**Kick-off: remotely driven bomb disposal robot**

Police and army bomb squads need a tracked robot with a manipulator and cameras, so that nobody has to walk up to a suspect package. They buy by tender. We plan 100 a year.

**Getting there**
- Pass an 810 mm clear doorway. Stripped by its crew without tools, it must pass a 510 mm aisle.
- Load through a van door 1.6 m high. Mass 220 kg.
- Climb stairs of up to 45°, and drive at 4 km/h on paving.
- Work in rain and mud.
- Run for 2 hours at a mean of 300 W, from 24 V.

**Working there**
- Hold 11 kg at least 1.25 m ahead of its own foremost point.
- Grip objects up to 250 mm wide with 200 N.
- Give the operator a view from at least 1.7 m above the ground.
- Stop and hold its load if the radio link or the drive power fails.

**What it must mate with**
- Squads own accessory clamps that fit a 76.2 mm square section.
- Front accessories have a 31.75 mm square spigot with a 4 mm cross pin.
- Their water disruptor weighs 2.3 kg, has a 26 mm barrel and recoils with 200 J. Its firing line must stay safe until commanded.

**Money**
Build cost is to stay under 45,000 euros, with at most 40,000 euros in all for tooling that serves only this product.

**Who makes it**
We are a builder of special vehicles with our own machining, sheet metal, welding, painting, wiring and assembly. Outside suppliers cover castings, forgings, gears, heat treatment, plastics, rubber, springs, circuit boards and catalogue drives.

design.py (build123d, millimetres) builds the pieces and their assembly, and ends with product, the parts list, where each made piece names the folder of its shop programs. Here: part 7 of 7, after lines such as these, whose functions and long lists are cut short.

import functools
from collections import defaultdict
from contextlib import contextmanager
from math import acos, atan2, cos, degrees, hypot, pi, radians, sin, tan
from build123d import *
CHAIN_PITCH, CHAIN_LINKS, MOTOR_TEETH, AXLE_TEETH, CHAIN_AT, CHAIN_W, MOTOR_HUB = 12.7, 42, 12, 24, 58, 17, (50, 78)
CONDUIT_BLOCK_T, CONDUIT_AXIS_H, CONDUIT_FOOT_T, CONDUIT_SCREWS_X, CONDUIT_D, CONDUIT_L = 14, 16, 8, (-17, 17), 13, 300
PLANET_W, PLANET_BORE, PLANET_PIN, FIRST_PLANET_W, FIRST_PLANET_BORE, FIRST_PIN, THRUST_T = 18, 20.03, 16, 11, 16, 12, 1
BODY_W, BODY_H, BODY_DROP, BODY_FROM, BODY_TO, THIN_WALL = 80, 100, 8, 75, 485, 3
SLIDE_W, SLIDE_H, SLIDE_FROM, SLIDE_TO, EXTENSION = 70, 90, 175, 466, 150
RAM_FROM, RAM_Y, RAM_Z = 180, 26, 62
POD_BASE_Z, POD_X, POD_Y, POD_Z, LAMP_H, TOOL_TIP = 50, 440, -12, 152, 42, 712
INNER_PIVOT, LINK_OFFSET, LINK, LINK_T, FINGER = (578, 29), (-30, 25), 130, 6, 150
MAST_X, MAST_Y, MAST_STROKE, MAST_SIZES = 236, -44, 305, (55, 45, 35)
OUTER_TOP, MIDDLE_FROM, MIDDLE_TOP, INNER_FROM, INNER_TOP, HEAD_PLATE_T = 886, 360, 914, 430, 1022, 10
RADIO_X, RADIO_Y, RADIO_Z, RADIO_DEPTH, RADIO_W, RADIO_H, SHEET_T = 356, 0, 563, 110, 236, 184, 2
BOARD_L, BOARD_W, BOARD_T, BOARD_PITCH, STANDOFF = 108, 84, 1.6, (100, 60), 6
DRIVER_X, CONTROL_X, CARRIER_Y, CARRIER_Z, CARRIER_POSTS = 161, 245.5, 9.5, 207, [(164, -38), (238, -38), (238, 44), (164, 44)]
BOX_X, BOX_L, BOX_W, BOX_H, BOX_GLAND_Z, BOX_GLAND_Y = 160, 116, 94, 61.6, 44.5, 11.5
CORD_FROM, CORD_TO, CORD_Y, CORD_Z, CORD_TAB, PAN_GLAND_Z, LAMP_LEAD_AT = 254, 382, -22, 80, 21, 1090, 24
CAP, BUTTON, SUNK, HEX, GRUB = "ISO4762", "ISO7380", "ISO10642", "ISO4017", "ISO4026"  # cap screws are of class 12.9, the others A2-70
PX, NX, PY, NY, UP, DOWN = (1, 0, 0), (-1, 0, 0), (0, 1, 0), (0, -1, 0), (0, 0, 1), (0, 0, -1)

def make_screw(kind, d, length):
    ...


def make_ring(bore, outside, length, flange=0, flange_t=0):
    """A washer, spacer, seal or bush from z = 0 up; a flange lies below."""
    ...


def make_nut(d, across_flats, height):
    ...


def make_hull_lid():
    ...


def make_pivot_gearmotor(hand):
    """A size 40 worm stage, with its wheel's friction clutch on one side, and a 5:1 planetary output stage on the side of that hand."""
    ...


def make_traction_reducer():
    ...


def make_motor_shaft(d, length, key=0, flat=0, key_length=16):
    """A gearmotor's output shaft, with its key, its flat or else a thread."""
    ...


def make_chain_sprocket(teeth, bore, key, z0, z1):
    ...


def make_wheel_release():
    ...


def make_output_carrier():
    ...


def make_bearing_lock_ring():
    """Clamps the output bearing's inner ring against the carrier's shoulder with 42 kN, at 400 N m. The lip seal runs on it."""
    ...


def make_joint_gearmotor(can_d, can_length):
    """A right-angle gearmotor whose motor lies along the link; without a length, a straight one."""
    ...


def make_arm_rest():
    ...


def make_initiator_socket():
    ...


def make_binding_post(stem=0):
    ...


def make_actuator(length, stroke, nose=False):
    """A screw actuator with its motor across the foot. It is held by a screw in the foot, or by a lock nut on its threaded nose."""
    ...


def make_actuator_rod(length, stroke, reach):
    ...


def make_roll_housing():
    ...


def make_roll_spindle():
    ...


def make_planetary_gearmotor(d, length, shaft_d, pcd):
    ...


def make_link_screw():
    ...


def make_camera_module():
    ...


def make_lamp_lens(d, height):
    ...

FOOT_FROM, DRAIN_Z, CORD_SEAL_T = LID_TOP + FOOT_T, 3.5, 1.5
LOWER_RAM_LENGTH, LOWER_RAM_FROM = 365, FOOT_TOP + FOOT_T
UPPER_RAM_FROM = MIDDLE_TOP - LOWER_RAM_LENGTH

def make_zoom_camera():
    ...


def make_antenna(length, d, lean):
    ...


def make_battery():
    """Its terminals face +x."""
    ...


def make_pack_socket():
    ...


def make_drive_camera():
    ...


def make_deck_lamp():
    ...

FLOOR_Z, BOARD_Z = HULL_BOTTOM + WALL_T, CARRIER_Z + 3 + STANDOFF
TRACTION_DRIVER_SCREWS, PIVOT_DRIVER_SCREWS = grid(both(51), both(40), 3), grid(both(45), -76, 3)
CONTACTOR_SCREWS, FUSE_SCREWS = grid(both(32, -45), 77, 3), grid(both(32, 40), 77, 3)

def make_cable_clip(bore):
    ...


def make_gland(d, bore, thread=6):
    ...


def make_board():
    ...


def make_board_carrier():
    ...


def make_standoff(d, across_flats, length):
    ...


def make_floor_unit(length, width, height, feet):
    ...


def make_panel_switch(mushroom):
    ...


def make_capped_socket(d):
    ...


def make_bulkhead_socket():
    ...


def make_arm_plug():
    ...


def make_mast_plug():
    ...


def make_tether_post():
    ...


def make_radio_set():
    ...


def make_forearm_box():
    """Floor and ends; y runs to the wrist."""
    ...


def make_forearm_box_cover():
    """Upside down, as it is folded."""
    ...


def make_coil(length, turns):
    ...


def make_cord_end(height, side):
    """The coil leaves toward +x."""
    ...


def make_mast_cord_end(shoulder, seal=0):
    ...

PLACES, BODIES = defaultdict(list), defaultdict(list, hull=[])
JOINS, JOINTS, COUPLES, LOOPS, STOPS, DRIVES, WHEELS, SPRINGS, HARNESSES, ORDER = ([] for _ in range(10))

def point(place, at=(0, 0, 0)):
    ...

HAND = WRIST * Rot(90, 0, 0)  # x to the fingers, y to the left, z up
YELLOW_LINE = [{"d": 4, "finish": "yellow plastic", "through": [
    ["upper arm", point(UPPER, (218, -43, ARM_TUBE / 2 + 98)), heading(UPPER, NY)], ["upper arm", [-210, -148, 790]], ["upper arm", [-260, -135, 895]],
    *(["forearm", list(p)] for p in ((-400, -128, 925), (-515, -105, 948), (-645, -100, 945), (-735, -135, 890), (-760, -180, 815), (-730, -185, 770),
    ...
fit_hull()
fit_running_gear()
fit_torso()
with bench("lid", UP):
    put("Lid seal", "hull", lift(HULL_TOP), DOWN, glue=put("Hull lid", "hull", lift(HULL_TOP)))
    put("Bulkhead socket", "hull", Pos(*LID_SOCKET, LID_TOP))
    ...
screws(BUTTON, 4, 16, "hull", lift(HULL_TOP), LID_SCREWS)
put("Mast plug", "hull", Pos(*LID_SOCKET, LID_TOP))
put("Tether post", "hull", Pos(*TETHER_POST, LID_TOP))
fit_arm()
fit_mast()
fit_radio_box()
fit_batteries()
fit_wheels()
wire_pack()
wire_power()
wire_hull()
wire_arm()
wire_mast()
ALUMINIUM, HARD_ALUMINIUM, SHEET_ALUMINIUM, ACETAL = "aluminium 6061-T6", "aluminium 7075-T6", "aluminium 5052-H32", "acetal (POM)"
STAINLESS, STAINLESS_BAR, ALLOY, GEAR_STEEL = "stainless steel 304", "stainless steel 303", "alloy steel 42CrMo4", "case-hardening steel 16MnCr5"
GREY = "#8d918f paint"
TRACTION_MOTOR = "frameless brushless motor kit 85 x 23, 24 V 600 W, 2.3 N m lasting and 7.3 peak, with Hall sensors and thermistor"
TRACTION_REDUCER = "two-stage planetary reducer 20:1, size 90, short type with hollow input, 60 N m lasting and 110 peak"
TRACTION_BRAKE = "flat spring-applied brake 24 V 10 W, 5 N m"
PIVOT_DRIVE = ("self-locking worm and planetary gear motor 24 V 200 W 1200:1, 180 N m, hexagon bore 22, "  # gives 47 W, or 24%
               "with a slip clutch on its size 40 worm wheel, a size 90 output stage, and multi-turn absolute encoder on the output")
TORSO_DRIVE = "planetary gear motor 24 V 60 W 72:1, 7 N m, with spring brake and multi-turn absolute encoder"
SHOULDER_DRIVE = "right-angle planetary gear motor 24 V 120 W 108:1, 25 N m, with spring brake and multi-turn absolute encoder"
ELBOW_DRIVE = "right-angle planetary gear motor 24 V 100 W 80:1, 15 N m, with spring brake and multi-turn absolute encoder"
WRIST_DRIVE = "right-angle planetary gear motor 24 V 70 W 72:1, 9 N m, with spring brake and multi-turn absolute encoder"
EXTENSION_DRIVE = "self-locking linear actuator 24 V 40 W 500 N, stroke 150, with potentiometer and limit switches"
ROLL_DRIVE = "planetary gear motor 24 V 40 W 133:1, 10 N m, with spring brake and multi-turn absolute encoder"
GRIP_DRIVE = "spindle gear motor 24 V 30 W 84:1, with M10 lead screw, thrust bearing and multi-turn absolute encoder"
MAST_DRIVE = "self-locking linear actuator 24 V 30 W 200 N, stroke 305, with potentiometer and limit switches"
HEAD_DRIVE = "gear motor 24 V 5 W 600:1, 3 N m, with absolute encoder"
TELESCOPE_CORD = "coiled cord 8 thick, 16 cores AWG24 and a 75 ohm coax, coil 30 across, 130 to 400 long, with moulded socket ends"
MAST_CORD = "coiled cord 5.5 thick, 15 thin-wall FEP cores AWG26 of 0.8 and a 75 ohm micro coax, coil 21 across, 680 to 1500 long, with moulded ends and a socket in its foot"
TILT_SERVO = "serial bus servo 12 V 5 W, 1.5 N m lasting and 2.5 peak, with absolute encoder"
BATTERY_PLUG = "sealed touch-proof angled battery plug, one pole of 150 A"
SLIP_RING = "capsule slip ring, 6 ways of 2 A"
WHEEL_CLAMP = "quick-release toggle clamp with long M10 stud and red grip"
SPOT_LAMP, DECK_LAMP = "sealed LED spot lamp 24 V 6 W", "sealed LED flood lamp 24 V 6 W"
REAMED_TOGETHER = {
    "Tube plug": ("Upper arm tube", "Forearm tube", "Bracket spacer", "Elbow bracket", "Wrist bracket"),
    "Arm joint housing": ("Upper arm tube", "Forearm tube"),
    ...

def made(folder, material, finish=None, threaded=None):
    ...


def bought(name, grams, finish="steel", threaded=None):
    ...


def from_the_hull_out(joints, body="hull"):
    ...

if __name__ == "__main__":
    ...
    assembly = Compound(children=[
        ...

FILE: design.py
        *[place * make_lamp_lens(54, 16) for place in PLACES["Deck lamp lens"]],  # Deck lamp lens
        *[place * make_cable_clip(4) for place in PLACES["Cable clip 4"]],  # Cable clip 4
        *[place * make_cable_clip(6) for place in PLACES["Cable clip 6"]],  # Cable clip 6
        *[place * make_cable_clip(8) for place in PLACES["Cable clip 8"]],  # Cable clip 8
        *[place * make_cable_clip(11) for place in PLACES["Cable clip 11"]],  # Cable clip 11
        *[place * make_gland(12, 6.3) for place in PLACES["Gland M12"]],  # Gland M12
        *[place * make_gland(12, 4.3) for place in PLACES["Thin gland"]],  # Thin gland
        *[place * make_gland(12, 2.8) for place in PLACES["Fine gland"]],  # Fine gland
        *[place * make_gland(16, 9) for place in PLACES["Gland M16"]],  # Gland M16
        *[place * make_gland(16, 11.5) for place in PLACES["Conduit gland"]],  # Conduit gland
        *[place * make_nut(12, 15, 3) for place in PLACES["Gland nut M12"]],  # Gland nut M12
        *[place * make_nut(16, 19, 3) for place in PLACES["Gland nut M16"]],  # Gland nut M16
        *[place * make_nut(20, 24, 4) for place in PLACES["Gland nut M20"]],  # Gland nut M20
        *[place * make_ring(4, 8, 4, 11, 1.5) for place in PLACES["Lamp grommet"]],  # Lamp grommet
        *[place * make_board() for place in PLACES["Driver board"]],  # Driver board
        *[place * make_board() for place in PLACES["Control board"]],  # Control board
        *[place * make_board_carrier() for place in PLACES["Board carrier"]],  # Board carrier
        *[place * make_standoff(3, 5.5, STANDOFF) for place in PLACES["Board standoff"]],  # Board standoff
        *[place * make_standoff(3, 5.5, BOX_H - 2 * SHEET_T - STANDOFF - BOARD_T) for place in PLACES["Cover standoff"]],  # Cover standoff
        *[place * make_standoff(4, 8, CARRIER_Z - FLOOR_Z - 12) for place in PLACES["Carrier post"]],  # Carrier post
        *[place * make_standoff(4, 7, 70) for place in PLACES["Cable tie bar"]],  # Cable tie bar
        *[place * make_standoff(4, 10, 12) for place in PLACES["Carrier mount"]],  # Carrier mount
        *[place * make_floor_unit(90, 96, 30, tuple(TRACTION_DRIVER_SCREWS)) for place in PLACES["Traction driver"]],  # Traction driver
        *[place * make_floor_unit(76, 46, 20, tuple(PIVOT_DRIVER_SCREWS)) for place in PLACES["Pivot driver"]],  # Pivot driver
        *[place * make_floor_unit(52, 42, 48, tuple(CONTACTOR_SCREWS)) for place in PLACES["Contactor"]],  # Contactor
        *[place * make_floor_unit(52, 36, 25, tuple(FUSE_SCREWS)) for place in PLACES["Fuse block"]],  # Fuse block
        *[place * make_panel_switch(True) for place in PLACES["Stop button"]],  # Stop button
        *[place * make_panel_switch(False) for place in PLACES["Key switch"]],  # Key switch
        *[place * make_capped_socket(20) for place in PLACES["Charging socket"]],  # Charging socket
        *[place * make_capped_socket(12) for place in PLACES["Tether socket"]],  # Tether socket
        *[place * make_bulkhead_socket() for place in PLACES["Bulkhead socket"]],  # Bulkhead socket
        *[place * make_arm_plug() for place in PLACES["Arm plug"]],  # Arm plug
        *[place * make_mast_plug() for place in PLACES["Mast plug"]],  # Mast plug
        *[place * make_tether_post() for place in PLACES["Tether post"]],  # Tether post
        *[place * make_radio_set() for place in PLACES["Radio set"]],  # Radio set
        *[place * make_forearm_box() for place in PLACES["Forearm box"]],  # Forearm box
        *[place * make_forearm_box_cover() for place in PLACES["Forearm box cover"]],  # Forearm box cover
        *[place * make_binding_post() for place in PLACES["Outlet post"]],  # Outlet post
        *[place * make_nut(8, 11, 3) for place in PLACES["Outlet post nut"]],  # Outlet post nut
        *[place * make_coil(CORD_TO - CORD_FROM, 11) for place in PLACES["Telescope cord"]],  # Telescope cord
        *[place * make_cord_end(CORD_Z - BODY_H / 2 + BODY_DROP, 1) for place in PLACES["Rear cord end"]],  # Rear cord end
        *[place * make_cord_end(CORD_Z - POD_BASE_Z - 8, -1) for place in PLACES["Front cord end"]],  # Front cord end
        *[place * make_ring(10, 21, INNER_TOP - FOOT_FROM - 24) for place in PLACES["Mast cord"]],  # Mast cord
        *[place * make_mast_cord_end(22.5) for place in PLACES["Mast cord end"]],  # Mast cord end
        *[place * make_mast_cord_end(28, CORD_SEAL_T) for place in PLACES["Mast cord foot"]],  # Mast cord foot
        *[place * make_ring(20.2, 28, CORD_SEAL_T) for place in PLACES["Mast cord washer"]],  # Mast cord washer
        *[place * make_screw(SUNK, 3, 10) for place in PLACES["Countersunk screw M3x10, thread lock"]],  # Countersunk screw M3x10, thread lock
        *[place * make_screw(SUNK, 4, 12) for place in PLACES["Countersunk screw M4x12, thread lock"]],  # Countersunk screw M4x12, thread lock
        *[place * make_screw(SUNK, 4, 16) for place in PLACES["Countersunk screw M4x16, thread lock"]],  # Countersunk screw M4x16, thread lock
        *[place * make_screw(SUNK, 5, 16) for place in PLACES["Countersunk screw M5x16, thread lock"]],  # Countersunk screw M5x16, thread lock

        *[place * make_screw(SUNK, 5, 20) for place in PLACES["Countersunk screw M5x20, thread lock"]],  # Countersunk screw M5x20, thread lock
        *[place * make_screw(SUNK, 8, 25) for place in PLACES["Countersunk screw M8x25, thread lock"]],  # Countersunk screw M8x25, thread lock
        *[place * make_screw(HEX, 6, 10) for place in PLACES["Hex bolt M6x10, thread lock"]],  # Hex bolt M6x10, thread lock
        *[place * make_screw(HEX, 6, 25) for place in PLACES["Hex bolt M6x25, thread lock"]],  # Hex bolt M6x25, thread lock
        *[place * make_screw(HEX, 8, 16) for place in PLACES["Hex bolt M8x16, thread lock"]],  # Hex bolt M8x16, thread lock
        *[place * make_screw(HEX, 8, 45) for place in PLACES["Hex bolt M8x45, thread lock"]],  # Hex bolt M8x45, thread lock
        *[place * make_screw(HEX, 8, 55) for place in PLACES["Hex bolt M8x55, thread lock"]],  # Hex bolt M8x55, thread lock
        *[place * make_screw(GRUB, 3, 8) for place in PLACES["Set screw M3x8, thread lock"]],  # Set screw M3x8, thread lock
        *[place * make_screw(GRUB, 4, 16) for place in PLACES["Set screw M4x16, thread lock"]],  # Set screw M4x16, thread lock
        *[place * make_screw(GRUB, 5, 6) for place in PLACES["Set screw M5x6, thread lock"]],  # Set screw M5x6, thread lock
        *[place * make_screw(GRUB, 5, 8) for place in PLACES["Set screw M5x8, thread lock"]],  # Set screw M5x8, thread lock
        *[place * make_screw(GRUB, 6, 30) for place in PLACES["Set screw M6x30, thread lock"]],  # Set screw M6x30, thread lock
        *[place * make_screw(CAP, 3, 12) for place in PLACES["Cap screw M3x12, thread lock"]],  # Cap screw M3x12, thread lock
        *[place * make_screw(CAP, 3, 5) for place in PLACES["Cap screw M3x5, thread lock"]],  # Cap screw M3x5, thread lock
        *[place * make_screw(CAP, 3, 16) for place in PLACES["Cap screw M3x16, thread lock"]],  # Cap screw M3x16, thread lock
        *[place * make_screw(CAP, 4, 12) for place in PLACES["Cap screw M4x12, thread lock"]],  # Cap screw M4x12, thread lock
        *[place * make_screw(CAP, 4, 40) for place in PLACES["Cap screw M4x40, thread lock"]],  # Cap screw M4x40, thread lock
        *[place * make_screw(CAP, 5, 16) for place in PLACES["Cap screw M5x16, thread lock"]],  # Cap screw M5x16, thread lock
        *[place * make_screw(CAP, 5, 25) for place in PLACES["Cap screw M5x25, thread lock"]],  # Cap screw M5x25, thread lock
        *[place * make_screw(CAP, 5, 90) for place in PLACES["Cap screw M5x90, thread lock"]],  # Cap screw M5x90, thread lock
        *[place * make_screw(CAP, 6, 10) for place in PLACES["Cap screw M6x10, thread lock"]],  # Cap screw M6x10, thread lock
        *[place * make_screw(CAP, 6, 16) for place in PLACES["Cap screw M6x16, thread lock"]],  # Cap screw M6x16, thread lock
        *[place * make_screw(CAP, 6, 20) for place in PLACES["Cap screw M6x20, thread lock"]],  # Cap screw M6x20, thread lock
        *[place * make_screw(CAP, 6, 25) for place in PLACES["Cap screw M6x25, thread lock"]],  # Cap screw M6x25, thread lock
        *[place * make_screw(CAP, 6, 35) for place in PLACES["Cap screw M6x35, thread lock"]],  # Cap screw M6x35, thread lock
        *[place * make_screw(CAP, 8, 10) for place in PLACES["Cap screw M8x10, thread lock"]],  # Cap screw M8x10, thread lock
        *[place * make_screw(CAP, 8, 35) for place in PLACES["Cap screw M8x35, thread lock"]],  # Cap screw M8x35, thread lock
        *[place * make_screw(CAP, 8, 45) for place in PLACES["Cap screw M8x45, thread lock"]],  # Cap screw M8x45, thread lock
        *[place * make_screw(CAP, 8, 80) for place in PLACES["Cap screw M8x80, thread lock"]],  # Cap screw M8x80, thread lock
        *[place * make_screw(CAP, 10, 35) for place in PLACES["Cap screw M10x35, thread lock"]],  # Cap screw M10x35, thread lock
        *[place * make_screw(BUTTON, 3, 5) for place in PLACES["Button screw M3x5, thread lock"]],  # Button screw M3x5, thread lock
        *[place * make_screw(BUTTON, 3, 6) for place in PLACES["Button screw M3x6, thread lock"]],  # Button screw M3x6, thread lock
        *[place * make_screw(BUTTON, 3, 8) for place in PLACES["Button screw M3x8, thread lock"]],  # Button screw M3x8, thread lock
        *[place * make_screw(BUTTON, 4, 6) for place in PLACES["Button screw M4x6, thread lock"]],  # Button screw M4x6, thread lock
        *[place * make_screw(BUTTON, 4, 8) for place in PLACES["Button screw M4x8, thread lock"]],  # Button screw M4x8, thread lock
        *[place * make_screw(BUTTON, 4, 10) for place in PLACES["Button screw M4x10, thread lock"]],  # Button screw M4x10, thread lock
        *[place * make_screw(BUTTON, 4, 12) for place in PLACES["Button screw M4x12, thread lock"]],  # Button screw M4x12, thread lock
        *[place * make_screw(BUTTON, 4, 16) for place in PLACES["Button screw M4x16, thread lock"]],  # Button screw M4x16, thread lock
        *[place * make_screw(BUTTON, 4, 20) for place in PLACES["Button screw M4x20, thread lock"]],  # Button screw M4x20, thread lock
        *[place * make_screw(BUTTON, 5, 10) for place in PLACES["Button screw M5x10, thread lock"]],  # Button screw M5x10, thread lock
        *[place * make_screw(BUTTON, 5, 20) for place in PLACES["Button screw M5x20, thread lock"]],  # Button screw M5x20, thread lock
        *[place * make_screw(BUTTON, 5, 25) for place in PLACES["Button screw M5x25, thread lock"]],  # Button screw M5x25, thread lock
        *[place * make_screw(BUTTON, 5, 30) for place in PLACES["Button screw M5x30, thread lock"]],  # Button screw M5x30, thread lock
        *[place * make_screw(BUTTON, 6, 8) for place in PLACES["Button screw M6x8, thread lock"]],  # Button screw M6x8, thread lock
        *[place * make_screw(BUTTON, 6, 16) for place in PLACES["Button screw M6x16, thread lock"]],  # Button screw M6x16, thread lock
        *[place * make_screw(BUTTON, 6, 25) for place in PLACES["Button screw M6x25, thread lock"]],  # Button screw M6x25, thread lock
        *[place * make_screw(BUTTON, 8, 16) for place in PLACES["Button screw M8x16, thread lock"]],  # Button screw M8x16, thread lock
        *[place * make_screw(BUTTON, 8, 20) for place in PLACES["Button screw M8x20, thread lock"]],  # Button screw M8x20, thread lock
        *[place * make_screw(BUTTON, 8, 25) for place in PLACES["Button screw M8x25, thread lock"]],  # Button screw M8x25, thread lock
        *[place * make_screw(BUTTON, 10, 20) for place in PLACES["Button screw M10x20, thread lock"]],  # Button screw M10x20, thread lock
    ])

    product = {
        "name": "Bomb disposal robot with track arms and manipulator",
        "yearly": 100,
        "pieces": {
            "Clinch nut M3": {"bought": "CLINCH M3"},
            "Clinch nut M4": {"bought": "CLINCH M4"},
            "Bearing 32005 inner": bought("tapered roller bearing 32005 X 25x47x15, C0 32 kN", 35),
            "Bearing 32005 outer": bought("tapered roller bearing 32005 X 25x47x15, C0 32 kN", 80),
            "Bearing 6004 inner": bought("ball bearing 6004-2RS 20x42x12", 23),
            "Bearing 6004 outer": bought("ball bearing 6004-2RS 20x42x12", 46),
            "Bearing 6002 inner": bought("ball bearing 6002-2RS 15x32x9", 10),
            "Bearing 6002 outer": bought("ball bearing 6002-2RS 15x32x9", 20),
            "Bearing 3202 inner": bought("double-row angular ball bearing 3202-2RS 15x35x15.9, C0 6 kN", 22),
            "Bearing 3202 outer": bought("double-row angular ball bearing 3202-2RS 15x35x15.9, C0 6 kN", 44),
            "Bearing 6808 inner": bought("ball bearing 6808-2RS 40x52x7", 12),
            "Bearing 6808 outer": bought("ball bearing 6808-2RS 40x52x7", 21),
            "Bearing RB7013 inner": bought("crossed roller bearing RB7013 70x100x13", 130),
            "Bearing RB7013 outer": bought("crossed roller bearing RB7013 70x100x13", 220),
            "Lid seal": bought("self-adhesive closed-cell EPDM foam gasket 5 x 3, for the lid", 4, "black foam"),
            "Mast O-ring": {"bought": "ORING 36x3"},
            "Deck lip": made("deck_lip", ALUMINIUM),
            "Left hull side": made("left_hull_side", ALUMINIUM),
            "Right hull side": made("right_hull_side", ALUMINIUM),
            "Hull floor": made("hull_floor", ALUMINIUM),
            "Hull dowel": {"bought": "ISO2338 5x20"},
            "Hull front": made("hull_front", ALUMINIUM),
            "Hull rear": made("hull_rear", ALUMINIUM),
            "Hull bevel": made("hull_bevel", ALUMINIUM),
            "Deck": made("deck", ALUMINIUM),
            "Hull lid": made("hull_lid", ALUMINIUM, None, make_hull_lid()),
            "Hitch plate": made("hitch_plate", ALUMINIUM),
            "Hitch socket": made("hitch_socket", ALUMINIUM),
            "Sleeve bush": bought("flanged bronze bush 70x78x11", 150, "bronze"),
            "Sleeve tail bush": bought("flanged bronze bush 62x70x10", 105, "bronze"),
            "Cross shaft bush": bought("flanged bronze bush 20x24x16", 23, "bronze"),
            "Sleeve circlip": bought("circlip DIN 471 62x2", 14),
            "Sleeve O-ring": {"bought": "ORING 66x2.5"},
            "Plate dowel": {"bought": "ISO2338 8x45"},
            "Motor spacer": made("motor_spacer", ALUMINIUM),
            "Bearing plate": made("bearing_plate", ALUMINIUM),
            "Pivot sleeve": made("pivot_sleeve", ALLOY, "zinc steel"),
            "Pivot gear": made("pivot_gear", GEAR_STEEL, "steel"),
            "Pivot pinion": made("pivot_pinion", GEAR_STEEL, "steel"),
            "Cross shaft": made("cross_shaft", ALLOY, "zinc steel"),
            "Pivot gearmotor": bought(PIVOT_DRIVE, 5300, "grey paint", make_pivot_gearmotor(-1)),
            "Pivot gearmotor, other hand": bought(PIVOT_DRIVE, 5300, "grey paint", make_pivot_gearmotor(1)),
            "Pivot gearmotor output": bought(PIVOT_DRIVE, 900),
            "Axle": made("axle", ALLOY, "zinc steel"),
            "Axle seal": bought("shaft lip seal 40x52x5 NBR", 8, "black rubber"),
            "Short key": bought("parallel key DIN 6885 B 8x7x18", 8),
            "Sprocket key": bought("parallel key DIN 6885 A 10x8x36", 21),
            "Long key": bought("parallel key DIN 6885 A 8x7x50", 21),
            "Axle circlip": bought("circlip DIN 471 35x1.5", 4),
            "Axle bearing spacer": made("axle_bearing_spacer", STAINLESS_BAR),
            "Axle end spacer": made("axle_end_spacer", STAINLESS_BAR),
            "Axle washer": bought("large washer DIN 440 M10", 19, "zinc steel"),
            "Slot washer": bought("large washer DIN 440 M8", 13, "stainless steel"),
            "Motor plate": made("motor_plate", ALUMINIUM),
            "Traction reducer": bought(TRACTION_REDUCER, 2200, "blackened steel", make_traction_reducer()),
            "Traction reducer shaft": bought(TRACTION_REDUCER, 130),
            "Traction reducer input": bought(TRACTION_REDUCER, 60),
            "Traction motor housing": made("traction_motor_housing", ALUMINIUM),
            "Traction stator": bought(TRACTION_MOTOR, 520, "copper"),
            "Traction rotor": bought(TRACTION_MOTOR, 160),
            "Traction rotor shaft": made("traction_rotor_shaft", STAINLESS_BAR),
            "Traction brake": bought(TRACTION_BRAKE, 560, "zinc steel"),
            "Traction brake disc": bought(TRACTION_BRAKE, 60),
            "Axle chain sprocket": bought("chain sprocket 08B-1, 24 teeth, bore 25 with two keyways", 480),
            "Motor chain sprocket": bought("chain sprocket 08B-1, 12 teeth, bore 19 with keyway", 170, "steel", make_chain_sprocket(MOTOR_TEETH, 19, 6, *MOTOR_HUB)),
            "Drive chain": bought("roller chain 08B-1, 42 links", 370, "blackened steel"),
            "Track arm plate": made("track_arm_plate", ALUMINIUM),
            "Cross rod": made("cross_rod", STAINLESS),
            "Rod flange": made("rod_flange", STAINLESS),
            "Sprocket hub": made("sprocket_hub", ALUMINIUM),
            "Track sprocket": made("track_sprocket", ALUMINIUM),
            "Sprocket flange": made("sprocket_flange", ALUMINIUM),
            "End wheel": made("end_wheel", ALUMINIUM),
            "End wheel stub": made("end_wheel_stub", STAINLESS_BAR),
            "End wheel spacer": made("end_wheel_spacer", STAINLESS_BAR),
            "Stub washer": bought("large washer ISO 7093 M8", 6, "stainless steel"),
            "End wheel cap": made("end_wheel_cap", STAINLESS_BAR),
            "Large roller": made("large_roller", ALUMINIUM),
            "Small roller": made("small_roller", ALUMINIUM),
            "Roller bush": bought("flanged bronze bush 16x20x25", 26, "bronze"),
            "Roller plug": bought("domed hole plug 28", 4, "dark grey plastic"),
            "Roller pin": made("roller_pin", STAINLESS_BAR),
            "Roller post": made("roller_post", ALUMINIUM),
            "Roller bar": made("roller_bar", ALUMINIUM),
            "Arm track": bought("cleated track belt, corded rubber, 42 wide, 50.8 mm pitch, 33 lugs", 750, "#55544e rubber"),
            "Main track": bought("cleated track belt, corded rubber, 42 wide, 50.8 mm pitch, 31 lugs", 700, "#55544e rubber"),
            "Wheel hub": made("wheel_hub", ALUMINIUM),
            "Wheel spindle": made("wheel_spindle", ALLOY, "zinc steel"),
            "Rim": bought("steel wheel rim 6 x 3.25, four bolts, with valve", 1300, "white paint"),
            "Tyre": bought("knobbed pneumatic tyre 13 x 5.00-6", 2500, "black rubber"),
            "Wheel release": bought(WHEEL_CLAMP, 190, "zinc steel", make_wheel_release()),
            "Wheel release grip": bought(WHEEL_CLAMP, 10, "#e0202a plastic"),
            "Arm joint housing": made("arm_joint_housing", ALUMINIUM),
            "Wrist joint housing": made("wrist_joint_housing", ALUMINIUM),
            "Torso housing": made("torso_housing", ALUMINIUM),
            "Output cover": made("output_cover", ALUMINIUM),
            "Output seal": bought("shaft lip seal 80x95x8 NBR", 25, "black rubber"),
            "Bearing lock ring": made("bearing_lock_ring", ALLOY, "zinc steel", make_bearing_lock_ring()),
            "Bearing retainer": made("bearing_retainer", STAINLESS),
            "Output carrier": made("output_carrier", ALLOY, "zinc steel", make_output_carrier()),
            "Carrier cheek": made("carrier_cheek", ALLOY, "steel"),
            "Planet pin": bought("hardened and ground dowel pin ISO 8734 16x36", 56),
            "First planet pin": bought("hardened and ground dowel pin ISO 8734 12x20", 17),
            "Needle bearing": bought("drawn cup needle bearing HK1210", 5),
            "Needle cage": bought("needle roller and cage bearing K16x20x17, C0 16 kN", 9),
            "Thrust washer": bought("hardened thrust washer AS1629", 3.5),
            "First thrust washer": bought("hardened thrust washer AS1226", 3),
            "Wear plate": made("wear_plate", "spring steel", "steel"),
            "First carrier": made("first_carrier", ALLOY, "steel"),
            "Ring dowel": {"bought": "ISO2338 5x16"},
            "Joint dowel": {"bought": "ISO2338 8x20"},
            "Ring gear": made("ring_gear", ALLOY, "zinc steel"),
            "Planet gear": made("planet_gear", GEAR_STEEL, "steel"),
            "First planet gear": made("first_planet_gear", GEAR_STEEL, "steel"),
            "First sun gear": made("first_sun_gear", GEAR_STEEL, "steel"),
            "Second sun gear": made("second_sun_gear", GEAR_STEEL, "steel"),
            "Sun bush": bought("bronze bush 16x20x16", 15, "bronze"),
            "Motor cover": made("motor_cover", ALUMINIUM),
            "Shoulder gearmotor": bought(SHOULDER_DRIVE, 2300, "#9fb4c4 paint", make_joint_gearmotor(56, 135)),
            "Shoulder gearmotor shaft": bought(SHOULDER_DRIVE, 45),
            "Elbow gearmotor": bought(ELBOW_DRIVE, 1700, "#9fb4c4 paint", make_joint_gearmotor(52, 115)),
            "Elbow gearmotor shaft": bought(ELBOW_DRIVE, 45),
            "Wrist gearmotor": bought(WRIST_DRIVE, 1300, "#9fb4c4 paint", make_joint_gearmotor(48, 100)),
            "Wrist gearmotor shaft": bought(WRIST_DRIVE, 45),
            "Torso gearmotor": bought(TORSO_DRIVE, 1600, "#9fb4c4 paint", make_joint_gearmotor(62, 0)),
            "Torso gearmotor shaft": bought(TORSO_DRIVE, 45),
            "Output cap": made("output_cap", ALUMINIUM),
            "Grease plug": bought("sealing plug 20", 2, "#d9822b plastic"),
            "Torso neck": made("torso_neck", ALUMINIUM),
            "Torso plate": made("torso_plate", ALUMINIUM),
            "Shoulder bracket": made("shoulder_bracket", HARD_ALUMINIUM),
            "Conduit block": made("conduit_block", ALUMINIUM),
            "Shoulder conduit fitting": bought("nickel-plated conduit fitting M16 x 1.5 with long thread, for conduit 10", 22, "chrome", make_gland(16, CONDUIT_D, CONDUIT_BLOCK_T + 1)),
            "Elbow bracket": made("elbow_bracket", ALUMINIUM),
            "Wrist bracket": made("wrist_bracket", ALUMINIUM),
            "Bracket spacer": made("bracket_spacer", ALUMINIUM),
            "Tube plug": made("tube_plug", ALUMINIUM),
            "Upper arm tube": made("upper_arm_tube", ALUMINIUM),
            "Forearm tube": made("forearm_tube", ALUMINIUM),
            "Arm rest": bought("rubber buffer 30 x 50 with M8 stud", 60, "black rubber", make_arm_rest()),
            "Initiator case": made("initiator_case", ALUMINIUM, "#a4a6a8 paint"),
            "Initiator lid": made("initiator_lid", ALUMINIUM, "#a4a6a8 paint"),
            "Initiator socket": bought("sealed panel socket M8, 3 ways, with M12 x 1.5 body and solder cups", 9, "chrome", make_initiator_socket()),
            "Outlet board": made("outlet_board", "FR4", "green plastic"),
            "Binding post nut": {"bought": "ISO4032 M4", "finish": "brass"},
            "Red binding post": bought("insulated binding post, red, with M8 plastic bush and M4 stud", 6, "#d8281e plastic", make_binding_post(7)),
            "Black binding post": bought("insulated binding post, black, with M8 plastic bush and M4 stud", 6, "black plastic", make_binding_post(7)),
            "Accessory clamp bar": made("accessory_clamp_bar", ALUMINIUM),
            "Telescope body": made("telescope_body", ALUMINIUM),
            "Telescope slide": made("telescope_slide", ALUMINIUM),
            "Lower mast collar": made("lower_mast_collar", ALUMINIUM),
            "Upper mast collar": made("upper_mast_collar", ALUMINIUM),
            "Telescope guide": made("telescope_guide", ACETAL, "white plastic"),
            "Washer M3": {"bought": "ISO7089 M3", "finish": "stainless steel"},
            "Lower mast guide": made("lower_mast_guide", ACETAL, "white plastic"),
            "Upper mast guide": made("upper_mast_guide", ACETAL, "white plastic"),
            "Telescope slider": made("telescope_slider", ACETAL, "white plastic"),
            "Lower mast slider": made("lower_mast_slider", ACETAL, "white plastic"),
            "Upper mast slider": made("upper_mast_slider", ACETAL, "white plastic"),
            "Extension actuator": bought(EXTENSION_DRIVE, 750, "aluminium", make_actuator(270, EXTENSION)),
            "Extension actuator rod": bought(EXTENSION_DRIVE, 130, "stainless steel", make_actuator_rod(270, EXTENSION, SLIDE_TO - RAM_FROM)),
            "Actuator bracket": made("actuator_bracket", ALUMINIUM),
            "Roll housing": made("roll_housing", ALUMINIUM, None, make_roll_housing()),
            "Roll bearing spacer": made("roll_bearing_spacer", ALUMINIUM),
            "Telescope nose": made("telescope_nose", ALUMINIUM),
            "Roll seal": bought("shaft lip seal 43x50x4 NBR", 4, "black rubber"),
            "Roll spindle": made("roll_spindle", STAINLESS_BAR, None, make_roll_spindle()),
            "Spindle nut": {"bought": "ISO4035 M20x1.5"},
            "Roll gear": made("roll_gear", GEAR_STEEL, "steel"),
            "Roll pinion": made("roll_pinion", GEAR_STEEL, "steel"),
            "Roll pinion bush": bought("bronze bush 12x14x8", 3, "bronze"),
            "Roll motor plate": made("roll_motor_plate", ALUMINIUM),
            "Roll motor post": bought("spacer 4.3 x 8 x 28", 3, "aluminium"),
            "Roll gearmotor": bought(ROLL_DRIVE, 560, "black paint", make_planetary_gearmotor(36, 125, 8, 28)),
            "Roll gearmotor shaft": bought(ROLL_DRIVE, 20),
            "Gripper gearmotor": bought(GRIP_DRIVE, 330, "black paint", make_planetary_gearmotor(32, 82, 10, 26)),
            "Gripper lead screw": bought(GRIP_DRIVE, 50, "steel", make_motor_shaft(10, 72)),
            "Slip ring": bought(SLIP_RING, 25, "black plastic"),
            "Slip ring rotor": bought(SLIP_RING, 5, "black plastic"),
            "Palm": made("palm", ALUMINIUM),
            "Crank bush": bought("bronze bush 20x23x8", 7, "bronze"),
            "Palm cover": made("palm_cover", ALUMINIUM),
            "Gripper nut": made("gripper_nut", "phosphor bronze"),
            "Nut pin": bought("hardened and ground dowel pin ISO 8734 6x36", 8),
            "Finger crank": made("finger_crank", ALLOY, "blackened steel"),
            "Crank shaft": made("crank_shaft", ALLOY, "zinc steel"),
            "Crank journal": made("crank_journal", STAINLESS_BAR),
            "Link washer": bought("large washer ISO 7093 M6", 2.8, "stainless steel"),
            "Drive link": made("drive_link", ALLOY, "zinc steel"),
            "Guide link": made("guide_link", STAINLESS),
            "Link screw": bought("hardened low-head shoulder screw 8 x 7, M6", 7, "zinc steel", make_link_screw()),
            "Finger": made("finger", ALUMINIUM),
            "Arm camera bracket": made("arm_camera_bracket", ALUMINIUM),
            "Arm camera post": made("arm_camera_post", ALUMINIUM),
            "Tilt frame": made("tilt_frame", ALUMINIUM),
            "Tilt cover": made("tilt_cover", ALUMINIUM),
            "Tilt servo": bought(TILT_SERVO, 150, "black paint"),
            "Tilt servo shaft": bought(TILT_SERVO, 14),
            "Arm camera trunnion": made("arm_camera_trunnion", STAINLESS_BAR),
            "Tilt bearing ring": made("tilt_bearing_ring", ALUMINIUM),
            "Arm camera case": made("arm_camera_case", ALUMINIUM),
            "Arm camera cover": made("arm_camera_cover", ALUMINIUM),
            "Arm camera window": bought("glass window 29.5 x 2", 3, "clear"),
            "Camera module": bought("colour camera module 32 x 32 with M12 lens, 12 V 2 W, on its foot", 45, "black plastic", make_camera_module()),
            "Spot lamp": bought(SPOT_LAMP, 170, "chrome"),
            "Spot lamp lens": bought(SPOT_LAMP, 10, "clear"),
            "Lamp hood": bought("rubber lamp hood 50", 10, "black rubber"),
            "Tool mount": made("tool_mount", ALUMINIUM),
            "Tool saddle": made("tool_saddle", ALUMINIUM),
            "Tool clamp": made("tool_clamp", ALUMINIUM),
            "Tool liner": made("tool_liner", ACETAL, "light grey plastic"),
            "Clamp washer": bought("Belleville washer 15 x 6.2 x 0.7, 500 N", 0.8, "stainless steel"),
            "Disruptor": bought("water disruptor accessory, outside only", 2300, "stainless steel"),
            "Disruptor cap": bought("water disruptor accessory, outside only", 3, "#b5201a plastic"),
            "Laser sight": bought("sealed laser pointer with its own cell, on a foot", 260, "aluminium"),
            "Washer M5": {"bought": "ISO7089 M5", "finish": "stainless steel"},
            "Washer M6": {"bought": "ISO7089 M6", "finish": "stainless steel"},
            "Nut M8": {"bought": "ISO4032 M8", "finish": "stainless steel"},
            "Mast base": made("mast_base", ALUMINIUM),
            "Mast foot": made("mast_foot", ALUMINIUM),
            "Mast foot lug": made("mast_foot_lug", ALUMINIUM),
            "Mast foot top": made("mast_foot_top", ALUMINIUM),
            "Outer mast tube": made("outer_mast_tube", ALUMINIUM),
            "Middle mast tube": made("middle_mast_tube", ALUMINIUM),
            "Inner mast tube": made("inner_mast_tube", ALUMINIUM),
            "Lower mast actuator": bought(MAST_DRIVE, 850, "aluminium", make_actuator(LOWER_RAM_LENGTH, MAST_STROKE)),
            "Lower mast actuator rod": bought(MAST_DRIVE, 200, "stainless steel", make_actuator_rod(LOWER_RAM_LENGTH, MAST_STROKE, MIDDLE_TOP - LOWER_RAM_FROM)),
            "Upper mast actuator": bought(MAST_DRIVE + ", nose mount", 850, "aluminium", make_actuator(LOWER_RAM_LENGTH, MAST_STROKE, True)),
            "Upper mast actuator rod": bought(MAST_DRIVE + ", nose mount", 240, "stainless steel", make_actuator_rod(LOWER_RAM_LENGTH, MAST_STROKE, INNER_TOP - UPPER_RAM_FROM)),
            "Actuator lock nut": bought("stainless cylinder nose nut M20 x 1.5, 27 across flats", 16, "stainless steel", make_nut(20, 27, 6)),
            "Radio outrigger": made("radio_outrigger", ALUMINIUM),
            "Radio plate": made("radio_plate", ALUMINIUM),
            "Speaker": bought("weatherproof loudspeaker 8 ohm 10 W, with microphone", 480, "black plastic"),
            "Head plate": made("head_plate", ALUMINIUM),
            "Pan housing": made("pan_housing", ALUMINIUM),
            "Pan housing plug": bought("domed rubber hole plug 20", 9, "black rubber"),
            "Pan cap": made("pan_cap", ALUMINIUM),
            "Head gearmotor": bought(HEAD_DRIVE, 210, "black paint"),
            "Head gearmotor shaft": bought(HEAD_DRIVE, 15),
            "Trunnion": made("trunnion", STAINLESS_BAR),
            "Pan spindle": made("pan_spindle", STAINLESS_BAR),
            "Pan circlip": bought("circlip DIN 471 15x1", 0.7),
            "Pan bearing ring": made("pan_bearing_ring", ALUMINIUM),
            "Pan gearmotor": bought(HEAD_DRIVE + " and long shaft", 210, "black paint"),
            "Pan gearmotor shaft": bought(HEAD_DRIVE + " and long shaft", 19),
            "Yoke base": made("yoke_base", ALUMINIUM),
            "Yoke arm": made("yoke_arm", ALUMINIUM),
            "Camera housing": made("camera_housing", ALUMINIUM),
            "Camera front": made("camera_front", ALUMINIUM),
            "Camera back": made("camera_back", ALUMINIUM),
            "Camera window": bought("glass window 62 x 3", 23, "clear"),
            "Zoom camera": bought("colour zoom camera block 26x with serial control, 12 V 5 W, on its foot", 260, "black plastic", make_zoom_camera()),
            "Radio box": made("radio_box", SHEET_ALUMINIUM, GREY),
            "Radio box end": made("radio_box_end", ALUMINIUM, GREY),
            "Radio box lid": made("radio_box_lid", SHEET_ALUMINIUM, GREY),
            "Data antenna": bought("whip antenna 590 with M12 bulkhead foot", 150, "black plastic", make_antenna(590, 15, 5.5)),
            "Video antenna": bought("stub antenna 155 with M12 bulkhead foot", 45, "black plastic", make_antenna(155, 9, 0)),
            "Bulkhead nut": {"bought": "ISO4035 M12x1.5"},
            "Battery": bought("lithium iron phosphate battery 12.8 V 35 Ah in a U1 case, for two in series, with built-in protection that passes 160 A for two minutes", 4500, "#b9c2cc plastic", make_battery()),
            "Main fuse": bought("battery terminal fuse 58 V 125 A, bore 8.4", 15, "black plastic"),
            "Fuse bush": bought("insulating shoulder washer M6 of glass-filled PPS, sleeve 7.5 x 10, collar 16 x 2", 1, "black plastic"),
            "Fuse boot": bought("push-on insulating boot for a terminal fuse", 7, "red rubber"),
            "Terminal boot": bought("push-on insulating boot for an M6 battery terminal", 5, "black rubber"),
            "Plus socket": bought("sealed touch-proof feed-through battery socket M16, one pole of 150 A, keyed plus", 25, "#d8281e plastic", make_pack_socket()),
            "Plus plug": bought(f"{BATTERY_PLUG}, keyed plus, with T-handle", 38, "#d8281e plastic"),
            "Plus feed plug": bought(f"{BATTERY_PLUG}, keyed plus", 30, "#d8281e plastic"),
            "Minus socket": bought("sealed touch-proof feed-through battery socket M16, one pole of 150 A, keyed minus", 25, "black plastic", make_pack_socket()),
            "Minus plug": bought(f"{BATTERY_PLUG}, keyed minus, with T-handle", 38, "black plastic"),
            "Minus feed plug": bought(f"{BATTERY_PLUG}, keyed minus", 30, "black plastic"),
            "Link socket": bought("sealed touch-proof battery socket on an M6 terminal tag, one pole of 150 A, keyed for the link", 30, "#2a56a8 plastic"),
            "Link plug": bought(f"{BATTERY_PLUG}, keyed for the link", 30, "#2a56a8 plastic"),
            "Battery tray": made("battery_tray", SHEET_ALUMINIUM),
            "Battery spacer": made("battery_spacer", ALUMINIUM),
            "Battery pad": bought("self-adhesive closed-cell EPDM foam strip 10 x 5, 80 long", 0.6, "black foam"),
            "Battery strap": made("battery_strap", STAINLESS),
            "Battery cover": made("battery_cover", SHEET_ALUMINIUM),
            "Draw latch": bought("draw latch 50, yellow zinc", 30, "brass"),
            "Latch keeper": bought("keeper for draw latch 50, yellow zinc", 6, "brass"),
            "Drive camera": bought("sealed wide-angle driving camera 12 V 2 W", 180, "aluminium", make_drive_camera()),
            "Deck lamp": bought(DECK_LAMP, 110, "aluminium", make_deck_lamp()),
            "Deck lamp lens": bought(DECK_LAMP, 20, "#c98a7c plastic"),
            "Cable clip 4": bought("cushioned P-clip 4", 2, "stainless steel"),
            "Cable clip 6": bought("cushioned P-clip 6", 2, "stainless steel"),
            "Cable clip 8": bought("cushioned P-clip 8", 3, "stainless steel"),
            "Cable clip 11": bought("cushioned P-clip 11", 4, "stainless steel"),
            "Gland M12": bought("nickel-plated cable gland M12 x 1.5, 3 to 6.5", 12, "chrome", make_gland(12, 6.3)),
            "Thin gland": bought("nickel-plated cable gland M12 x 1.5, 2 to 5", 12, "chrome", make_gland(12, 4.3)),
            "Fine gland": bought("nickel-plated cable gland M12 x 1.5, 1 to 3", 12, "chrome", make_gland(12, 2.8)),
            "Gland M16": bought("nickel-plated cable gland M16 x 1.5, 5 to 10", 20, "chrome", make_gland(16, 9)),
            "Conduit gland": bought("conduit fitting M16 x 1.5", 6, "black plastic", make_gland(16, 11.5)),
            "Gland nut M12": bought("gland lock nut M12 x 1.5", 2, "chrome", make_nut(12, 15, 3)),
            "Gland nut M16": bought("gland lock nut M16 x 1.5", 3, "chrome", make_nut(16, 19, 3)),
            "Gland nut M20": bought("gland lock nut M20 x 1.5", 6, "chrome", make_nut(20, 24, 4)),
            "Lamp grommet": bought("rubber grommet 4 x 8", 0.4, "black rubber"),
            "Driver board": made("driver_board", "FR4", "green plastic"),
            "Control board": made("control_board", "FR4", "green plastic"),
            "Board carrier": made("board_carrier", SHEET_ALUMINIUM),
            "Board standoff": bought("hexagon standoff M3 x 6, male-female", 1.3, "brass", make_standoff(3, 5.5, STANDOFF)),
            "Cover standoff": bought("hexagon standoff M3 x 50, male-female", 10, "brass", make_standoff(3, 5.5, BOX_H - 2 * SHEET_T - STANDOFF - BOARD_T)),
            "Carrier post": bought("hexagon standoff M4 x 125, male-female", 52, "zinc steel", make_standoff(4, 8, CARRIER_Z - FLOOR_Z - 12)),
            "Cable tie bar": bought("hexagon standoff M4 x 70, male-female", 22, "zinc steel", make_standoff(4, 7, 70)),
            "Carrier mount": bought("anti-vibration mount M4, 10 x 12", 4, "black plastic", make_standoff(4, 10, 12)),
            "Traction driver": bought("two-channel three-phase brushless motor controller 24 V 2 x 80 A, cooled through its foot, with CAN, Hall inputs, brake outputs and two outlets on self-resetting 25 A breakers", 500, "black paint"),
            "Pivot driver": bought("two-channel motor controller 24 V 2 x 12 A, current-limited, with CAN", 130, "black paint"),
            "Contactor": bought("contactor 200 A, coil 24 V 3.6 W", 260, "black plastic"),
            "Fuse block": bought("fuse block 32 V, 200 A bus bar, with self-resetting breakers of 3 A and 7.5 A", 90, "black plastic"),
            "Stop button": bought("latching stop button, normally closed, 24 V 5 A, IP67, M20 bush", 45, "#d8281e plastic", make_panel_switch(True)),
            "Key switch": bought("key switch 24 V 5 A, IP67, M20 bush", 60, "chrome", make_panel_switch(False)),
            "Charging socket": bought("charging socket 24 V 10 A, two poles, IP67 with cap, M20 bush", 35, "black plastic", make_capped_socket(20)),
            "Tether socket": bought("tether socket M12, four poles, IP67 with cap", 20, "chrome", make_capped_socket(12)),
            "Bulkhead socket": bought("sealed panel socket M23, 19 ways, with solder cups", 50, "chrome", make_bulkhead_socket()),
            "Arm plug": bought("sealed angled plug M23, 19 ways", 110, "#9fb4c4 paint", make_arm_plug()),
            "Mast plug": bought("sealed plug M23, 19 ways", 90, "chrome", make_mast_plug()),
            "Tether post": bought("strain-relief post for a wire tether, M8", 200, "brass", make_tether_post()),
            "Radio set": bought("data, video and two-way audio radio, with loudspeaker amplifier and wire tether port, 12 V 12 W", 520, "black paint", make_radio_set()),
            "Forearm box": made("forearm_box", SHEET_ALUMINIUM),
            "Forearm box cover": made("forearm_box_cover", SHEET_ALUMINIUM),
            "Outlet post": bought("insulated panel binding post, red, with M8 plastic bush and solder tag", 7, "#d8281e plastic", make_binding_post()),
            "Outlet post nut": bought("panel nut M8, 11 across flats", 1.3, "brass", make_nut(8, 11, 3)),
            "Telescope cord": bought(TELESCOPE_CORD, 55, "black rubber"),
            "Rear cord end": bought(TELESCOPE_CORD, 35, "black plastic"),
            "Front cord end": bought(TELESCOPE_CORD, 28, "black plastic"),
            "Mast cord": bought(MAST_CORD, 200, "black rubber"),
            "Mast cord end": bought(MAST_CORD, 15, "black plastic", make_mast_cord_end(22.5)),
            "Mast cord foot": bought(MAST_CORD, 18, "black plastic", make_mast_cord_end(28, CORD_SEAL_T)),
            "Mast cord washer": bought("bonded sealing washer M20, self-centring, NBR lip", 3, "stainless steel"),
            "Countersunk screw M3x10, thread lock": {"bought": "ISO10642 M3x10", "finish": "stainless steel"},
            "Countersunk screw M4x12, thread lock": {"bought": "ISO10642 M4x12", "finish": "stainless steel"},
            "Countersunk screw M4x16, thread lock": {"bought": "ISO10642 M4x16", "finish": "stainless steel"},
            "Countersunk screw M5x16, thread lock": {"bought": "ISO10642 M5x16", "finish": "stainless steel"},
            "Countersunk screw M5x20, thread lock": {"bought": "ISO10642 M5x20", "finish": "stainless steel"},
            "Countersunk screw M8x25, thread lock": {"bought": "ISO10642 M8x25", "finish": "stainless steel"},
            "Hex bolt M6x10, thread lock": {"bought": "ISO4017 M6x10", "finish": "stainless steel"},
            "Hex bolt M6x25, thread lock": {"bought": "ISO4017 M6x25", "finish": "stainless steel"},
            "Hex bolt M8x16, thread lock": {"bought": "ISO4017 M8x16", "finish": "stainless steel"},
            "Hex bolt M8x45, thread lock": {"bought": "ISO4017 M8x45", "finish": "stainless steel"},
            "Hex bolt M8x55, thread lock": {"bought": "ISO4017 M8x55", "finish": "stainless steel"},
            "Set screw M3x8, thread lock": {"bought": "ISO4026 M3x8", "finish": "stainless steel"},
            "Set screw M4x16, thread lock": {"bought": "ISO4026 M4x16", "finish": "stainless steel"},
            "Set screw M5x6, thread lock": {"bought": "ISO4026 M5x6", "finish": "stainless steel"},
            "Set screw M5x8, thread lock": {"bought": "ISO4026 M5x8", "finish": "stainless steel"},
            "Set screw M6x30, thread lock": {"bought": "ISO4026 M6x30", "finish": "stainless steel"},
            "Cap screw M3x12, thread lock": {"bought": "ISO4762 M3x12", "finish": "zinc steel"},
            "Cap screw M3x5, thread lock": {"bought": "ISO4762 M3x5", "finish": "zinc steel"},
            "Cap screw M3x16, thread lock": {"bought": "ISO4762 M3x16", "finish": "zinc steel"},
            "Cap screw M4x12, thread lock": {"bought": "ISO4762 M4x12", "finish": "zinc steel"},
            "Cap screw M4x40, thread lock": {"bought": "ISO4762 M4x40", "finish": "zinc steel"},
            "Cap screw M5x16, thread lock": {"bought": "ISO4762 M5x16", "finish": "zinc steel"},
            "Cap screw M5x25, thread lock": {"bought": "ISO4762 M5x25", "finish": "zinc steel"},
            "Cap screw M5x90, thread lock": {"bought": "ISO4762 M5x90", "finish": "zinc steel"},
            "Cap screw M6x10, thread lock": {"bought": "ISO4762 M6x10", "finish": "zinc steel"},
            "Cap screw M6x16, thread lock": {"bought": "ISO4762 M6x16", "finish": "zinc steel"},
            "Cap screw M6x20, thread lock": {"bought": "ISO4762 M6x20", "finish": "zinc steel"},
            "Cap screw M6x25, thread lock": {"bought": "ISO4762 M6x25", "finish": "zinc steel"},
            "Cap screw M6x35, thread lock": {"bought": "ISO4762 M6x35", "finish": "zinc steel"},
            "Cap screw M8x10, thread lock": {"bought": "ISO4762 M8x10", "finish": "zinc steel"},
            "Cap screw M8x35, thread lock": {"bought": "ISO4762 M8x35", "finish": "zinc steel"},
            "Cap screw M8x45, thread lock": {"bought": "ISO4762 M8x45", "finish": "zinc steel"},
            "Cap screw M8x80, thread lock": {"bought": "ISO4762 M8x80", "finish": "zinc steel"},
            "Cap screw M10x35, thread lock": {"bought": "ISO4762 M10x35", "finish": "zinc steel"},
            "Button screw M3x5, thread lock": {"bought": "ISO7380 M3x5", "finish": "stainless steel"},
            "Button screw M3x6, thread lock": {"bought": "ISO7380 M3x6", "finish": "stainless steel"},
            "Button screw M3x8, thread lock": {"bought": "ISO7380 M3x8", "finish": "stainless steel"},
            "Button screw M4x6, thread lock": {"bought": "ISO7380 M4x6", "finish": "stainless steel"},
            "Button screw M4x8, thread lock": {"bought": "ISO7380 M4x8", "finish": "stainless steel"},
            "Button screw M4x10, thread lock": {"bought": "ISO7380 M4x10", "finish": "stainless steel"},
            "Button screw M4x12, thread lock": {"bought": "ISO7380 M4x12", "finish": "stainless steel"},
            "Button screw M4x16, thread lock": {"bought": "ISO7380 M4x16", "finish": "stainless steel"},
            "Button screw M4x20, thread lock": {"bought": "ISO7380 M4x20", "finish": "stainless steel"},
            "Button screw M5x10, thread lock": {"bought": "ISO7380 M5x10", "finish": "stainless steel"},
            "Button screw M5x20, thread lock": {"bought": "ISO7380 M5x20", "finish": "stainless steel"},
            "Button screw M5x25, thread lock": {"bought": "ISO7380 M5x25", "finish": "stainless steel"},
            "Button screw M5x30, thread lock": {"bought": "ISO7380 M5x30", "finish": "stainless steel"},
            "Button screw M6x8, thread lock": {"bought": "ISO7380 M6x8", "finish": "stainless steel"},
            "Button screw M6x16, thread lock": {"bought": "ISO7380 M6x16", "finish": "stainless steel"},
            "Button screw M6x25, thread lock": {"bought": "ISO7380 M6x25", "finish": "stainless steel"},
            "Button screw M8x16, thread lock": {"bought": "ISO7380 M8x16", "finish": "stainless steel"},
            "Button screw M8x20, thread lock": {"bought": "ISO7380 M8x20", "finish": "stainless steel"},
            "Button screw M8x25, thread lock": {"bought": "ISO7380 M8x25", "finish": "stainless steel"},
            "Button screw M10x20, thread lock": {"bought": "ISO7380 M10x20", "finish": "stainless steel"},
        },
        "bodies": BODIES,
        # Bought bushes, bearings, seals, dowels and clinch nuts have their nominal sizes here; their makers' tolerances give the press
        # The seams of the forearm box, roll housing, radio box, initiator box and camera housings are closed with silicone that is not listed
        "joins": JOINS,
        # The driven hinges have no stops, and only the track arms have slip clutches: the controller ends the ranges, limits the currents and keeps the links apart
        # From the encoders and the shoulder's current it keeps the centre of mass 60 inside the footprint: long reach needs the front track arms
        # on the ground, a load to the side needs the wheels on, and with over 300 N m on the torso's bearing the robot only creeps.
        # It takes the wheels as off until the operator confirms them after each turn of the key.
        # It arms a tool outlet only while the barrel's line passes within 700 of the shoulder and 420 of the elbow, with room for the breech behind,
        # and while recoil and the arm's weight together stay within the peaks of the joints.
        # It also stops the wrist's roll short of a fitted tool while the jaws are more than 200 open.
        "joints": from_the_hull_out(JOINTS),
        "stops": STOPS,
        "loops": LOOPS,
        "couples": COUPLES,
        "drives": DRIVES,
        "springs": SPRINGS,
        # Rails. VBAT: two 12 V batteries in series, with a 125 A fuse on the plus pole and a plug on each lead; the 25 mm2 leads bear 132 A.
        # All drives at their rated load draw 88 A, and stairs 108 A, or 142 A on tyres, which fuse and leads bear for minutes. Every other fuse resets itself, so the hull stays shut.
        # The fuse block feeds the key switch at 3 A, and takes the charger's current at 7.5 A (harness Charging).
        # +24V: behind the 200 A contactor, whose coil the stop button and the link watchdog break; all brakes then close.
        # VIN, 24 V 1.5 A: behind the key switch only. From it each board makes +12V for its camera (and the radio), and +3V3 for logic and encoders.
        # TOOLS, 24 V 0.35 A: behind the stop button, the second key and the link watchdog. Each driver board switches it to three outlets, one at a time.
        # Until it is fired, a relay holds each outlet shorted, and parted on both poles from TOOLS and GND.
        # Traction driver, 2 x 80 A: both brushless traction motors with their Hall sensors, thermistors and brakes (Left and Right traction).
        # Pivot driver, 2 x 12 A, fused at 25 A: both track-arm motors of 8.3 A with their encoders (Pivot feed, Front and Rear pivot).
        # Hull driver board, fused at 10 A: torso, shoulder and mast stages with their brakes and encoders, driving camera and lamp,
        # and two tool outlets for the initiator box (harnesses of those names, Arm feed, Arm, Initiator box, Mast feed and Mast).
        # Forearm driver board, fused at 10 A: elbow, wrist pitch, extension, roll and grip, arm camera with its tilt and lamp,
        # and three tool outlets on the box's posts (Elbow, Wrist, Slide, Gripper, Tool outlets).
        # On both, each large bridge has its own 6 A fuse; the small ones chop at 2.4 A, and the gripper's at 1.6 A, under the slip ring's 2 A.
        # Control board: pan, tilt, mast camera with its zoom, and lamp (Head feed, Head), radio and stop button (Mast), both keys (Switches).
        # Radio set: loudspeaker and microphone (Mast), and the wire link (Tether), with its own return, to a difference amplifier.
        "harnesses": HARNESSES,
        "cables": YELLOW_LINE,
        "rolls": {"along": NX, "wheels": WHEELS},

        "tools": [{"on": "Finger-1", "at": point(HAND, (INNER_PIVOT[0] + LINK + FINGER - 40, 18, 0)), "payload_kg": 11}],
        "order": ORDER,
        # The programs ream each of these dowel holes alone; the fitter runs the reamer through the bolted stack once more
        "tolerances": {"together": [[name, host] for host, names in REAMED_TOGETHER.items() for name in names],
                       "Planet gear": {"features": [{"at": [0, 0, PLANET_W / 2], "d": PLANET_BORE, "size": [-0.005, 0.005], "ra": 0.2}]}},
        "show": [
            {"move": {"roll": 350, "rear track arms": -20, "mast lower stage": 250, "mast upper stage": 250, "elbow": -25}, "seconds": 1.3},
            {"move": {"shoulder": 26, "elbow": -32, "wrist pitch": 5, "camera pan": -12, "camera tilt": -30, "arm camera tilt": 31}, "seconds": 1},
            {"move": {"grip": 20, "extension": 80}, "seconds": 0.6},
            {"move": {"grip": 0}, "seconds": 0.5},
            {"move": {"shoulder": 0, "elbow": -35, "wrist pitch": -20, "extension": 0, "wrist roll": 90, "camera tilt": -10}, "seconds": 1.2},
            {"move": {"roll": 0, "torso": 60, "camera pan": 40, "front track arms": 35, "rear track arms": 15}, "seconds": 1.4},
        ],
        "spec": {"size": [None, 735, 1435], "grams": 220000, "volts": 24, "watts": 300, "run_hours": 2, "use": "vehicle, outdoor"},  # watts: the mean of a mission
    }
